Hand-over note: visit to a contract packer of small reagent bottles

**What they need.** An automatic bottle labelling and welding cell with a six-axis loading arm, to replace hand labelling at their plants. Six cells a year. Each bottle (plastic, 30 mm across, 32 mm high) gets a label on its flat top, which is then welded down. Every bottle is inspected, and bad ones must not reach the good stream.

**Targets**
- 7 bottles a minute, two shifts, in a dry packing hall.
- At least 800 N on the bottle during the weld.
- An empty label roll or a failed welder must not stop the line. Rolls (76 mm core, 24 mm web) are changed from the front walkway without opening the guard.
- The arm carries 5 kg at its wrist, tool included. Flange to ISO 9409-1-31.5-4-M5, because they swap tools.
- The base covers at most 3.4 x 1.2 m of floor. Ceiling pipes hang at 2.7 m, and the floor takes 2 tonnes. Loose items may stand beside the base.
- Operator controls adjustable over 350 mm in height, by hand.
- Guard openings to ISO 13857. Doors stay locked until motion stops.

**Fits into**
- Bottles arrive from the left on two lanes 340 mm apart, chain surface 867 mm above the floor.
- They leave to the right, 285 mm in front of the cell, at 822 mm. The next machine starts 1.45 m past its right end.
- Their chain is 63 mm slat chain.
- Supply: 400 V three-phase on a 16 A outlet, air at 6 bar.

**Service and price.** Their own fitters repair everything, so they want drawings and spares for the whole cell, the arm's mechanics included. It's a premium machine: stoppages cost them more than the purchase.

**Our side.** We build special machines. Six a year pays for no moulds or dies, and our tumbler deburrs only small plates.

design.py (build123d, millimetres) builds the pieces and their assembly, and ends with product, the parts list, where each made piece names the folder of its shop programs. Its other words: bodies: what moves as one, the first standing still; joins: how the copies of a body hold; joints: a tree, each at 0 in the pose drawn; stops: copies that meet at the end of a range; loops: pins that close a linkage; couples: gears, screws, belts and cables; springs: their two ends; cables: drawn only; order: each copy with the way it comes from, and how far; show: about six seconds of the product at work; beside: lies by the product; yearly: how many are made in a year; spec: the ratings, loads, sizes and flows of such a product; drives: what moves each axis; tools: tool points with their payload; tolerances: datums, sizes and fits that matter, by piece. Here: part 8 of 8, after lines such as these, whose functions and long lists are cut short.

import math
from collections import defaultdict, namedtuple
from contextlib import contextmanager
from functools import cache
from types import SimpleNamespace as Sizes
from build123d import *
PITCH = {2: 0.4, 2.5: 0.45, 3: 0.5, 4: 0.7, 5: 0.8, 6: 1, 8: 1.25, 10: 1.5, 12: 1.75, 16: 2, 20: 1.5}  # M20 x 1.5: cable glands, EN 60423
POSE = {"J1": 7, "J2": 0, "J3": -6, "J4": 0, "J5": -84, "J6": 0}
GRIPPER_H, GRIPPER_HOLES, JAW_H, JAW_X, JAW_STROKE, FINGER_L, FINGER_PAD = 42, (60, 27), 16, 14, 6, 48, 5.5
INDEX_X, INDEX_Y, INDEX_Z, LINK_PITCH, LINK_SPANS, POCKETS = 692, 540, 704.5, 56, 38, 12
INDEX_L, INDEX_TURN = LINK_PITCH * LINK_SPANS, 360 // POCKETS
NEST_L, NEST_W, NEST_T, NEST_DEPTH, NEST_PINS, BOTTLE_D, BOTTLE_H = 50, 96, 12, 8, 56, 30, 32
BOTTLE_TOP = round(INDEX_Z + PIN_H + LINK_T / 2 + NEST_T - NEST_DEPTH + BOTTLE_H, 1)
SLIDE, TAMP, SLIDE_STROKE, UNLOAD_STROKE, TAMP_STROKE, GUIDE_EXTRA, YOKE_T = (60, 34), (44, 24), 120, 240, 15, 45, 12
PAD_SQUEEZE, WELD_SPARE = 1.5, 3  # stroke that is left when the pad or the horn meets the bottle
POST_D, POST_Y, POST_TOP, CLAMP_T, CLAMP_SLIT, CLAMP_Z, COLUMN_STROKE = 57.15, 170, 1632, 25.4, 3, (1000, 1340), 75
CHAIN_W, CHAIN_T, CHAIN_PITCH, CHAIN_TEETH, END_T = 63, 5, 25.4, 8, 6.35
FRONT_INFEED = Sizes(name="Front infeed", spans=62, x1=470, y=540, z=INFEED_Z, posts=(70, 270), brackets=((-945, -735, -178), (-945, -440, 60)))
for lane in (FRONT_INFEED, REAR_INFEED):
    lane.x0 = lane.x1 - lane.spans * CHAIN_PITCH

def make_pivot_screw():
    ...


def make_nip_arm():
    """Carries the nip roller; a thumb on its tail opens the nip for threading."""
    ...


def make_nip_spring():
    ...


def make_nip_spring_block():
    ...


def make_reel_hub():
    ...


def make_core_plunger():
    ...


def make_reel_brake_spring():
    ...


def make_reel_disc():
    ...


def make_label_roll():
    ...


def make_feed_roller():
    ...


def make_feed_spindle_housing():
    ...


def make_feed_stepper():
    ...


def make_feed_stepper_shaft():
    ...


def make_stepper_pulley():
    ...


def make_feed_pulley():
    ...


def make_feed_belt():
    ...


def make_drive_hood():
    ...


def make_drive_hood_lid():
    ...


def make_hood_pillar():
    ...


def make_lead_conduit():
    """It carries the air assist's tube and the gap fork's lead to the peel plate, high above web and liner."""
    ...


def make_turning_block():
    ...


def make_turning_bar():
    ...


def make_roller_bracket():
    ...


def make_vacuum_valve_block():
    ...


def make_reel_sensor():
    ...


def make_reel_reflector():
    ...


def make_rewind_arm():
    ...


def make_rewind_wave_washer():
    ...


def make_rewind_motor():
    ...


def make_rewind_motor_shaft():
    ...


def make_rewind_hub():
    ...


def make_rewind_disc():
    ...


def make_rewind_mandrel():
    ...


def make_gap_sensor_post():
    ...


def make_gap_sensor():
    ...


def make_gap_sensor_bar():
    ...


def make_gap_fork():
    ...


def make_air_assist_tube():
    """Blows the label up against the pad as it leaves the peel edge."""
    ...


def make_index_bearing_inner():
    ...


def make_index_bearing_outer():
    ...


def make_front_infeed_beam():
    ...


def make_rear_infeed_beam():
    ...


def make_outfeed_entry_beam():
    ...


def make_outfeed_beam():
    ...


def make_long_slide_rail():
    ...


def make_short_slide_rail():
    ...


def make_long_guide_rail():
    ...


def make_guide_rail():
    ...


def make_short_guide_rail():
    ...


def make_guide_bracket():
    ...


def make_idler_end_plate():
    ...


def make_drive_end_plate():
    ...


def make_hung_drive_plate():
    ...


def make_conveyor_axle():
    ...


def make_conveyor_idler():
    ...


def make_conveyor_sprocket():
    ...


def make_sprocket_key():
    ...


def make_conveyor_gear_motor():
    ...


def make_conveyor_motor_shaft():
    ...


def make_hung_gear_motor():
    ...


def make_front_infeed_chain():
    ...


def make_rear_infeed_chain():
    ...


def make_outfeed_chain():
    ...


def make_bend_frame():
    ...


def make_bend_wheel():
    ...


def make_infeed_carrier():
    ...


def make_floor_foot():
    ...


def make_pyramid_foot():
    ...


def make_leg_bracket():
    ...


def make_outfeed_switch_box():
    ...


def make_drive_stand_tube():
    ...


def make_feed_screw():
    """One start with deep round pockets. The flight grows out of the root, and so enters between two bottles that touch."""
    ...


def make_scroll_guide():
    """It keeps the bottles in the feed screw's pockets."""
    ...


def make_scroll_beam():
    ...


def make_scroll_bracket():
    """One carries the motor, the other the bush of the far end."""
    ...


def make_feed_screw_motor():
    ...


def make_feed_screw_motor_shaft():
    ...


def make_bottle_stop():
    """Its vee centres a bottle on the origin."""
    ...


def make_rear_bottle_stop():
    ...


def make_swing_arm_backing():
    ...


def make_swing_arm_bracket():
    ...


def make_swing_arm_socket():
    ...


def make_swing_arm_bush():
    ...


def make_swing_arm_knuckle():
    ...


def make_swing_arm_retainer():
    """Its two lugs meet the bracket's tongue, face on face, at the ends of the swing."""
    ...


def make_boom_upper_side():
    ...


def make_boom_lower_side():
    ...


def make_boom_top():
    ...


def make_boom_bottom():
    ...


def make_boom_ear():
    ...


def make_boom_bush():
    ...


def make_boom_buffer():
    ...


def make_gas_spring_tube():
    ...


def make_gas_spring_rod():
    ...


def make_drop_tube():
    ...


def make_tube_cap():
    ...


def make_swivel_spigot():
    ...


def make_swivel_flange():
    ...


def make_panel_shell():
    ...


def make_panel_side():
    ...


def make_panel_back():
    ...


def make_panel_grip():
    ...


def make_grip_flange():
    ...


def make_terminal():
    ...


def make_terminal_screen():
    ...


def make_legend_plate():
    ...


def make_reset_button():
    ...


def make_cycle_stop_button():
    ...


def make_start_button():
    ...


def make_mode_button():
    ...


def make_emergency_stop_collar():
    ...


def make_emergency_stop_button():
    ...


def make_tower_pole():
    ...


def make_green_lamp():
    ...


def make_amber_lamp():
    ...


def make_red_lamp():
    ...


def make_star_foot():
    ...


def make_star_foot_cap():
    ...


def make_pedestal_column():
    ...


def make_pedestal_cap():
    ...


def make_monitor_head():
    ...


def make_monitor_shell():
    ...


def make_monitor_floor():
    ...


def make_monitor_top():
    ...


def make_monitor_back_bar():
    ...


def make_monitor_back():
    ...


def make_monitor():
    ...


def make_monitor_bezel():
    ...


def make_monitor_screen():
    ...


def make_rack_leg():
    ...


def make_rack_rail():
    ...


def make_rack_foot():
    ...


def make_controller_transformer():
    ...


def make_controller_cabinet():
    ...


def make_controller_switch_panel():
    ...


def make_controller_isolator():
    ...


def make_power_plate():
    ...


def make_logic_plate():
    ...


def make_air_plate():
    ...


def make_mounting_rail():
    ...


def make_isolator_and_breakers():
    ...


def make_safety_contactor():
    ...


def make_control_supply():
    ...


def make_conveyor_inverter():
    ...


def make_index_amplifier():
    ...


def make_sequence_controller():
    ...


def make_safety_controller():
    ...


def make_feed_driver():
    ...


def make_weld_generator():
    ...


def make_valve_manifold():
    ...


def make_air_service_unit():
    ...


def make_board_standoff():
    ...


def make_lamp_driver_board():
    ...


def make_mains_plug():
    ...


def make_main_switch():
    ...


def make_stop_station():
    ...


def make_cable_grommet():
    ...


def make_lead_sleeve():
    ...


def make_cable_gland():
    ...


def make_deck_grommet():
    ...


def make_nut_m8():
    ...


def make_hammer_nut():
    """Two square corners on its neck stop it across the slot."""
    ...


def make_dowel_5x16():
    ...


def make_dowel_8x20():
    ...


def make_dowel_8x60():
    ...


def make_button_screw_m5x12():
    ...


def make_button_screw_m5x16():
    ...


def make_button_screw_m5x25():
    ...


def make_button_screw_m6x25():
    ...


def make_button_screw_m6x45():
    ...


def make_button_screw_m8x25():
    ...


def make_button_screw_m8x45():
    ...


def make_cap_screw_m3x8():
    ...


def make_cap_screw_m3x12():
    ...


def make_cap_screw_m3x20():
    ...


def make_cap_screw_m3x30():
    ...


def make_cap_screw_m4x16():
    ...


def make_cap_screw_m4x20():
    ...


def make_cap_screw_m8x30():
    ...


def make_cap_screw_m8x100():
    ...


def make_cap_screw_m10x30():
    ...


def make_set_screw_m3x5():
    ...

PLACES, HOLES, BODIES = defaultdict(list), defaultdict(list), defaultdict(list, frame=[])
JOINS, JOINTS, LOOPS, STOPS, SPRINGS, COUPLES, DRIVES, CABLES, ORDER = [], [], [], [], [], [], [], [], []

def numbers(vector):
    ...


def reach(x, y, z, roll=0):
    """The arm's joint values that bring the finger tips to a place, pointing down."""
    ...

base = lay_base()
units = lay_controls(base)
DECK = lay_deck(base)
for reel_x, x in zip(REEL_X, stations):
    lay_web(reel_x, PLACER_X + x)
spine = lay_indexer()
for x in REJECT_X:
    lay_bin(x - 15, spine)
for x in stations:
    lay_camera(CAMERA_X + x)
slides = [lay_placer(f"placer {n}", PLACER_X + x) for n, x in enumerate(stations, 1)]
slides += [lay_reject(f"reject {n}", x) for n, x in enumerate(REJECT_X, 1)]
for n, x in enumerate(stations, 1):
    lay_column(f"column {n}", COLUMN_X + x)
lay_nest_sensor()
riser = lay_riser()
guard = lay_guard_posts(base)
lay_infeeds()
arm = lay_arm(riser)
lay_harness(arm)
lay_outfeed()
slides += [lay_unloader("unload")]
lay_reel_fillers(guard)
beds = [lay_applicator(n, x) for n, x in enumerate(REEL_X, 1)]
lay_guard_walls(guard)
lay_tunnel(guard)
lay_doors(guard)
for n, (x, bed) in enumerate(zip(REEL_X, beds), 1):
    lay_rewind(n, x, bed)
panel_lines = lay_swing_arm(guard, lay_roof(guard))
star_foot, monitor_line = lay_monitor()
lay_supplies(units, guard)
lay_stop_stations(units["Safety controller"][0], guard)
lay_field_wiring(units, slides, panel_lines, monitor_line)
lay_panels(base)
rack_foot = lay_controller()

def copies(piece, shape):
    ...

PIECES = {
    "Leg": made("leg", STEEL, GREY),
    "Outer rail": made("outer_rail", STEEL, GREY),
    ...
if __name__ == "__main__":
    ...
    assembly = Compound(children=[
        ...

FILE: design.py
        *copies("Pivot screw", make_pivot_screw()),  # Pivot screw
        *copies("Nip arm", make_nip_arm()),  # Nip arm
        *copies("Nip spring", make_nip_spring()),  # Nip spring
        *copies("Nip spring block", make_nip_spring_block()),  # Nip spring block
        *copies("Reel hub", make_reel_hub()),  # Reel hub
        *copies("Core plunger", make_core_plunger()),  # Core plunger
        *copies("Reel brake spring", make_reel_brake_spring()),  # Reel brake spring
        *copies("Reel disc", make_reel_disc()),  # Reel disc
        *copies("Label roll", make_label_roll()),  # Label roll
        *copies("Feed roller", make_feed_roller()),  # Feed roller
        *copies("Feed spindle housing", make_feed_spindle_housing()),  # Feed spindle housing
        *copies("Feed stepper", make_feed_stepper()),  # Feed stepper
        *copies("Feed stepper shaft", make_feed_stepper_shaft()),  # Feed stepper shaft
        *copies("Stepper pulley", make_stepper_pulley()),  # Stepper pulley
        *copies("Feed pulley", make_feed_pulley()),  # Feed pulley
        *copies("Feed belt", make_feed_belt()),  # Feed belt
        *copies("Drive hood", make_drive_hood()),  # Drive hood
        *copies("Drive hood lid", make_drive_hood_lid()),  # Drive hood lid
        *copies("Hood pillar", make_hood_pillar()),  # Hood pillar
        *copies("Lead conduit", make_lead_conduit()),  # Lead conduit
        *copies("Turning block", make_turning_block()),  # Turning block
        *copies("Turning bar", make_turning_bar()),  # Turning bar
        *copies("Roller bracket", make_roller_bracket()),  # Roller bracket
        *copies("Vacuum valve block", make_vacuum_valve_block()),  # Vacuum valve block
        *copies("Reel sensor", make_reel_sensor()),  # Reel sensor
        *copies("Reel reflector", make_reel_reflector()),  # Reel reflector
        *copies("Rewind arm", make_rewind_arm()),  # Rewind arm
        *copies("Rewind wave washer", make_rewind_wave_washer()),  # Rewind wave washer
        *copies("Rewind motor", make_rewind_motor()),  # Rewind motor
        *copies("Rewind motor shaft", make_rewind_motor_shaft()),  # Rewind motor shaft
        *copies("Rewind hub", make_rewind_hub()),  # Rewind hub
        *copies("Rewind disc", make_rewind_disc()),  # Rewind disc
        *copies("Rewind mandrel", make_rewind_mandrel()),  # Rewind mandrel
        *copies("Gap sensor post", make_gap_sensor_post()),  # Gap sensor post
        *copies("Gap sensor", make_gap_sensor()),  # Gap sensor
        *copies("Gap sensor bar", make_gap_sensor_bar()),  # Gap sensor bar
        *copies("Gap fork", make_gap_fork()),  # Gap fork
        *copies("Air assist tube", make_air_assist_tube()),  # Air assist tube
        *copies("Index bearing inner", make_index_bearing_inner()),  # Index bearing inner
        *copies("Index bearing outer", make_index_bearing_outer()),  # Index bearing outer
        *copies("Front infeed beam", make_front_infeed_beam()),  # Front infeed beam
        *copies("Rear infeed beam", make_rear_infeed_beam()),  # Rear infeed beam
        *copies("Outfeed entry beam", make_outfeed_entry_beam()),  # Outfeed entry beam
        *copies("Outfeed beam", make_outfeed_beam()),  # Outfeed beam
        *copies("Long slide rail", make_long_slide_rail()),  # Long slide rail
        *copies("Short slide rail", make_short_slide_rail()),  # Short slide rail
        *copies("Long guide rail", make_long_guide_rail()),  # Long guide rail
        *copies("Guide rail", make_guide_rail()),  # Guide rail
        *copies("Short guide rail", make_short_guide_rail()),  # Short guide rail
        *copies("Guide bracket", make_guide_bracket()),  # Guide bracket
        *copies("Idler end plate", make_idler_end_plate()),  # Idler end plate
        *copies("Drive end plate", make_drive_end_plate()),  # Drive end plate
        *copies("Hung drive plate", make_hung_drive_plate()),  # Hung drive plate
        *copies("Conveyor axle", make_conveyor_axle()),  # Conveyor axle
        *copies("Conveyor idler", make_conveyor_idler()),  # Conveyor idler
        *copies("Conveyor sprocket", make_conveyor_sprocket()),  # Conveyor sprocket
        *copies("Sprocket key", make_sprocket_key()),  # Sprocket key
        *copies("Conveyor gear motor", make_conveyor_gear_motor()),  # Conveyor gear motor
        *copies("Conveyor motor shaft", make_conveyor_motor_shaft()),  # Conveyor motor shaft
        *copies("Hung gear motor", make_hung_gear_motor()),  # Hung gear motor
        *copies("Front infeed chain", make_front_infeed_chain()),  # Front infeed chain
        *copies("Rear infeed chain", make_rear_infeed_chain()),  # Rear infeed chain
        *copies("Outfeed chain", make_outfeed_chain()),  # Outfeed chain
        *copies("Bend frame", make_bend_frame()),  # Bend frame
        *copies("Bend wheel", make_bend_wheel()),  # Bend wheel
        *copies("Infeed carrier", make_infeed_carrier()),  # Infeed carrier
        *copies("Floor foot", make_floor_foot()),  # Floor foot
        *copies("Pyramid foot", make_pyramid_foot()),  # Pyramid foot
        *copies("Leg bracket", make_leg_bracket()),  # Leg bracket
        *copies("Outfeed switch box", make_outfeed_switch_box()),  # Outfeed switch box
        *copies("Drive stand tube", make_drive_stand_tube()),  # Drive stand tube
        *copies("Feed screw", make_feed_screw()),  # Feed screw
        *copies("Scroll guide", make_scroll_guide()),  # Scroll guide
        *copies("Scroll beam", make_scroll_beam()),  # Scroll beam
        *copies("Scroll bracket", make_scroll_bracket()),  # Scroll bracket
        *copies("Feed screw motor", make_feed_screw_motor()),  # Feed screw motor
        *copies("Feed screw motor shaft", make_feed_screw_motor_shaft()),  # Feed screw motor shaft
        *copies("Bottle stop", make_bottle_stop()),  # Bottle stop
        *copies("Rear bottle stop", make_rear_bottle_stop()),  # Rear bottle stop
        *copies("Swing arm backing", make_swing_arm_backing()),  # Swing arm backing
        *copies("Swing arm bracket", make_swing_arm_bracket()),  # Swing arm bracket
        *copies("Swing arm socket", make_swing_arm_socket()),  # Swing arm socket
        *copies("Swing arm bush", make_swing_arm_bush()),  # Swing arm bush
        *copies("Swing arm knuckle", make_swing_arm_knuckle()),  # Swing arm knuckle
        *copies("Swing arm retainer", make_swing_arm_retainer()),  # Swing arm retainer
        *copies("Boom upper side", make_boom_upper_side()),  # Boom upper side
        *copies("Boom lower side", make_boom_lower_side()),  # Boom lower side
        *copies("Boom top", make_boom_top()),  # Boom top
        *copies("Boom bottom", make_boom_bottom()),  # Boom bottom
        *copies("Boom ear", make_boom_ear()),  # Boom ear
        *copies("Boom bush", make_boom_bush()),  # Boom bush
        *copies("Boom buffer", make_boom_buffer()),  # Boom buffer
        *copies("Gas spring tube", make_gas_spring_tube()),  # Gas spring tube
        *copies("Gas spring rod", make_gas_spring_rod()),  # Gas spring rod
        *copies("Drop tube", make_drop_tube()),  # Drop tube
        *copies("Tube cap", make_tube_cap()),  # Tube cap
        *copies("Swivel spigot", make_swivel_spigot()),  # Swivel spigot
        *copies("Swivel flange", make_swivel_flange()),  # Swivel flange
        *copies("Panel shell", make_panel_shell()),  # Panel shell
        *copies("Panel side", make_panel_side()),  # Panel side
        *copies("Panel back", make_panel_back()),  # Panel back
        *copies("Panel grip", make_panel_grip()),  # Panel grip
        *copies("Grip flange", make_grip_flange()),  # Grip flange
        *copies("Terminal", make_terminal()),  # Terminal
        *copies("Terminal screen", make_terminal_screen()),  # Terminal screen
        *copies("Legend plate", make_legend_plate()),  # Legend plate
        *copies("Reset button", make_reset_button()),  # Reset button
        *copies("Cycle stop button", make_cycle_stop_button()),  # Cycle stop button
        *copies("Start button", make_start_button()),  # Start button
        *copies("Mode button", make_mode_button()),  # Mode button
        *copies("Emergency stop collar", make_emergency_stop_collar()),  # Emergency stop collar
        *copies("Emergency stop button", make_emergency_stop_button()),  # Emergency stop button
        *copies("Tower pole", make_tower_pole()),  # Tower pole
        *copies("Green lamp", make_green_lamp()),  # Green lamp
        *copies("Amber lamp", make_amber_lamp()),  # Amber lamp
        *copies("Red lamp", make_red_lamp()),  # Red lamp
        *copies("Star foot", make_star_foot()),  # Star foot
        *copies("Star foot cap", make_star_foot_cap()),  # Star foot cap
        *copies("Pedestal column", make_pedestal_column()),  # Pedestal column
        *copies("Pedestal cap", make_pedestal_cap()),  # Pedestal cap
        *copies("Monitor head", make_monitor_head()),  # Monitor head
        *copies("Monitor shell", make_monitor_shell()),  # Monitor shell
        *copies("Monitor floor", make_monitor_floor()),  # Monitor floor
        *copies("Monitor top", make_monitor_top()),  # Monitor top
        *copies("Monitor back bar", make_monitor_back_bar()),  # Monitor back bar
        *copies("Monitor back", make_monitor_back()),  # Monitor back
        *copies("Monitor", make_monitor()),  # Monitor
        *copies("Monitor bezel", make_monitor_bezel()),  # Monitor bezel
        *copies("Monitor screen", make_monitor_screen()),  # Monitor screen
        *copies("Rack leg", make_rack_leg()),  # Rack leg
        *copies("Rack rail", make_rack_rail()),  # Rack rail
        *copies("Rack foot", make_rack_foot()),  # Rack foot
        *copies("Controller transformer", make_controller_transformer()),  # Controller transformer
        *copies("Controller cabinet", make_controller_cabinet()),  # Controller cabinet
        *copies("Controller switch panel", make_controller_switch_panel()),  # Controller switch panel
        *copies("Controller isolator", make_controller_isolator()),  # Controller isolator
        *copies("Power plate", make_power_plate()),  # Power plate
        *copies("Logic plate", make_logic_plate()),  # Logic plate
        *copies("Air plate", make_air_plate()),  # Air plate
        *copies("Mounting rail", make_mounting_rail()),  # Mounting rail
        *copies("Isolator and breakers", make_isolator_and_breakers()),  # Isolator and breakers
        *copies("Safety contactor", make_safety_contactor()),  # Safety contactor
        *copies("Control supply", make_control_supply()),  # Control supply
        *copies("Conveyor inverter", make_conveyor_inverter()),  # Conveyor inverter
        *copies("Index amplifier", make_index_amplifier()),  # Index amplifier
        *copies("Sequence controller", make_sequence_controller()),  # Sequence controller
        *copies("Safety controller", make_safety_controller()),  # Safety controller
        *copies("Feed driver", make_feed_driver()),  # Feed driver
        *copies("Weld generator", make_weld_generator()),  # Weld generator
        *copies("Valve manifold", make_valve_manifold()),  # Valve manifold
        *copies("Air service unit", make_air_service_unit()),  # Air service unit
        *copies("Board standoff", make_board_standoff()),  # Board standoff
        *copies("Lamp driver board", make_lamp_driver_board()),  # Lamp driver board
        *copies("Mains plug", make_mains_plug()),  # Mains plug
        *copies("Main switch", make_main_switch()),  # Main switch
        *copies("Stop station", make_stop_station()),  # Stop station
        *copies("Cable grommet", make_cable_grommet()),  # Cable grommet
        *copies("Lead sleeve", make_lead_sleeve()),  # Lead sleeve
        *copies("Cable gland", make_cable_gland()),  # Cable gland
        *copies("Deck grommet", make_deck_grommet()),  # Deck grommet
        *copies("Nut M8", make_nut_m8()),  # Nut M8
        *copies("Hammer nut", make_hammer_nut()),  # Hammer nut
        *copies("Dowel 5x16", make_dowel_5x16()),  # Dowel 5x16
        *copies("Dowel 8x20", make_dowel_8x20()),  # Dowel 8x20
        *copies("Dowel 8x60", make_dowel_8x60()),  # Dowel 8x60
        *copies("Button screw M5x12", make_button_screw_m5x12()),  # Button screw M5x12
        *copies("Button screw M5x16", make_button_screw_m5x16()),  # Button screw M5x16
        *copies("Button screw M5x25", make_button_screw_m5x25()),  # Button screw M5x25
        *copies("Button screw M6x25", make_button_screw_m6x25()),  # Button screw M6x25
        *copies("Button screw M6x45", make_button_screw_m6x45()),  # Button screw M6x45
        *copies("Button screw M8x25", make_button_screw_m8x25()),  # Button screw M8x25
        *copies("Button screw M8x45", make_button_screw_m8x45()),  # Button screw M8x45
        *copies("Cap screw M3x8", make_cap_screw_m3x8()),  # Cap screw M3x8
        *copies("Cap screw M3x12", make_cap_screw_m3x12()),  # Cap screw M3x12
        *copies("Cap screw M3x20", make_cap_screw_m3x20()),  # Cap screw M3x20
        *copies("Cap screw M3x30", make_cap_screw_m3x30()),  # Cap screw M3x30
        *copies("Cap screw M4x16", make_cap_screw_m4x16()),  # Cap screw M4x16
        *copies("Cap screw M4x20", make_cap_screw_m4x20()),  # Cap screw M4x20
        *copies("Cap screw M8x30", make_cap_screw_m8x30()),  # Cap screw M8x30
        *copies("Cap screw M8x100", make_cap_screw_m8x100()),  # Cap screw M8x100
        *copies("Cap screw M10x30", make_cap_screw_m10x30()),  # Cap screw M10x30
        *copies("Set screw M3x5", make_set_screw_m3x5()),  # Set screw M3x5
    ])


for name, entry in PIECES.items():
    if "bought" in entry and (tapped := [h for h in HOLES[name] if h.tapped]):
        entry["threads"] = entry.get("threads", []) + [{"male": False, "d": h.d, "pitch": h.pitch or PITCH[h.d], "from": numbers(h.at), "to": numbers(h.at + h.way * h.depth)} for h in tapped]


def both(name, value):
    return {name.format(n): value for n in (1, 2)}


# One cycle: the arm takes a bottle from the infeed, swings it over and sets it in a nest, while the stations label, weld, reject and unload
PICK, PLACE, LIFT_Z, GRIP_DEPTH = (FRONT_INFEED.x1, FRONT_INFEED.y), (INDEX_X + LINK_PITCH, INDEX_Y), 980, 12
JAW_SHUT = JAW_X + 8 - FINGER_PAD - BOTTLE_D / 2
ONE_LABEL = {**both("web feed {}", -100), **both("rewind {}", -39), **both("reel {}", -21), **both("idler {}", -160), **both("web roller {}", 160), **both("liner roller {}", -160)}
SHOW = [
    {"move": {**reach(*PICK, LIFT_Z, 90), "jaw": -JAW_STROKE / 2, "front infeed": 180, "rear infeed": 180, "feed screw": -360, **ONE_LABEL}, "seconds": 0.8},
    {"move": {**reach(*PICK, FRONT_INFEED.z + CHAIN_T + BOTTLE_H - GRIP_DEPTH, 90), **both("placer {} slide", SLIDE_STROKE), "unload tamp": TAMP_STROKE, **both("reject {} tamp", TAMP_STROKE)}, "seconds": 0.7},
    {"move": {"jaw": JAW_SHUT, **both("placer {} tamp", TAMP_STROKE), "unload tamp": 0, **both("reject {} tamp", 0)}, "seconds": 0.3},
    {"move": {**reach(*PICK, LIFT_Z, 90), **both("placer {} tamp", 0), **both("column {}", COLUMN_STROKE - WELD_SPARE), **both("reject {} slide", SLIDE_STROKE)}, "seconds": 0.7},
    {"move": {**reach(520, 560, 1120, 30), "J4": -50, **both("placer {} slide", 0), "unload slide": UNLOAD_STROKE}, "seconds": 1},
    {"move": {**reach(*PLACE, LIFT_Z, 90), **both("column {}", 0), **both("reject {} slide", 0), "unload tamp": TAMP_STROKE}, "seconds": 0.9},
    {"move": {**reach(*PLACE, BOTTLE_TOP - GRIP_DEPTH, 90), "unload tamp": 0}, "seconds": 0.6},
    {"move": {"jaw": 0}, "seconds": 0.3},
    {"move": reach(*PLACE, LIFT_Z, 90), "seconds": 0.5},
    {"move": {**dict.fromkeys(POSE, 0), "index": INDEX_TURN, "outfeed": 180, "bend wheel": 48, "return wheel": -48, "unload slide": 0}, "seconds": 1},
]

product = {
    "name": "Robotic bottle labelling cell with a six-axis arm",
    "yearly": 6,
    "pieces": PIECES,
    "bodies": dict(BODIES),

    "joins": JOINS,
    "joints": JOINTS,
    "loops": LOOPS,
    "stops": STOPS,
    "springs": SPRINGS,
    "couples": COUPLES,
    "drives": DRIVES,
    "tools": [arm.tool],  # the payload is the arm's; its fingers hold about 3 kg, far more than a bottle
    # Rails
    #   400 V 3 ph 16 A: mains plug > main switch on the rear wall > isolator and breakers > two safety contactors in series > inverters, index amplifier, weld generators, transformer
    #   200 V 1.2 kVA: transformer > controller cabinet
    #   24 V 20 A, 15.5 A drawn at most: control supply > one fused output each > sequence controller, safety controller, lamp driver board, valves, index brake, feed drivers
    #   Earth: mains plug > earth terminals > a stud on each plate, on the deck, on the guard and on the arm's base, and a core in each motor lead
    # Loads, each with its driver and its cable
    #   J1 to J6 motors, brakes and encoders: controller cabinet > 14 cable > arm connector > one bundle each, through the hollow joints > motor connector
    #   Gripper valve and tool sensor: valve manifold and controller cabinet > arm connector > through J1 to J4 > hose elbow on the forearm > hose > valve > two 4 tubes, one 3 lead
    #   Index motor, brake and encoder: index amplifier, 10 hybrid cable. Conveyor motors: one inverter and one 8 cable each, the outfeed's through its switch box
    #   Web steppers, rewind motors, feed screw: feed drivers. Converters: weld generators, 6 coaxial cable
    #   Slides and tamps: valve manifold, two 4 tubes each; their end switches: sequence controller
    #   Label pads and air assist: the applicator's valve block. Vacuum feet: the manifold's ejectors, one 4 tube each
    #   Presses: valve manifold > regulator > speed valve > upper port; valve manifold > speed valve > lower port
    #   Cameras, nest, gap and reel sensors, press switches, terminal, monitor: sequence controller. Ring lights and signal tower: lamp driver board
    # Stop circuit: five emergency stops, each on two channels, and eight door locks in two chains > safety controller >
    #   both contactors, the feed drivers' safe torque off and the dump valve; the brakes close without power, and the doors unlock only at standstill
    "cables": CABLES,
    "order": ORDER,
    "tolerances": {"together": [  # pin holes that are finish-reamed through both pieces, once these are screwed or welded fast
        ["Riser plate", "Deck"], ["Arm base", "Riser plate"], ["Forearm", "Forearm hub"], *([side] * 2 for side in ("Boom upper side", "Boom lower side", "Boom ear"))]},
    "beside": [star_foot, rack_foot],  # monitor and controller stand free on the floor, joined to the cell by their cables
    "show": SHOW,
    "spec": {"grams": 1600000, "volts": 400, "watts": 6000},
}
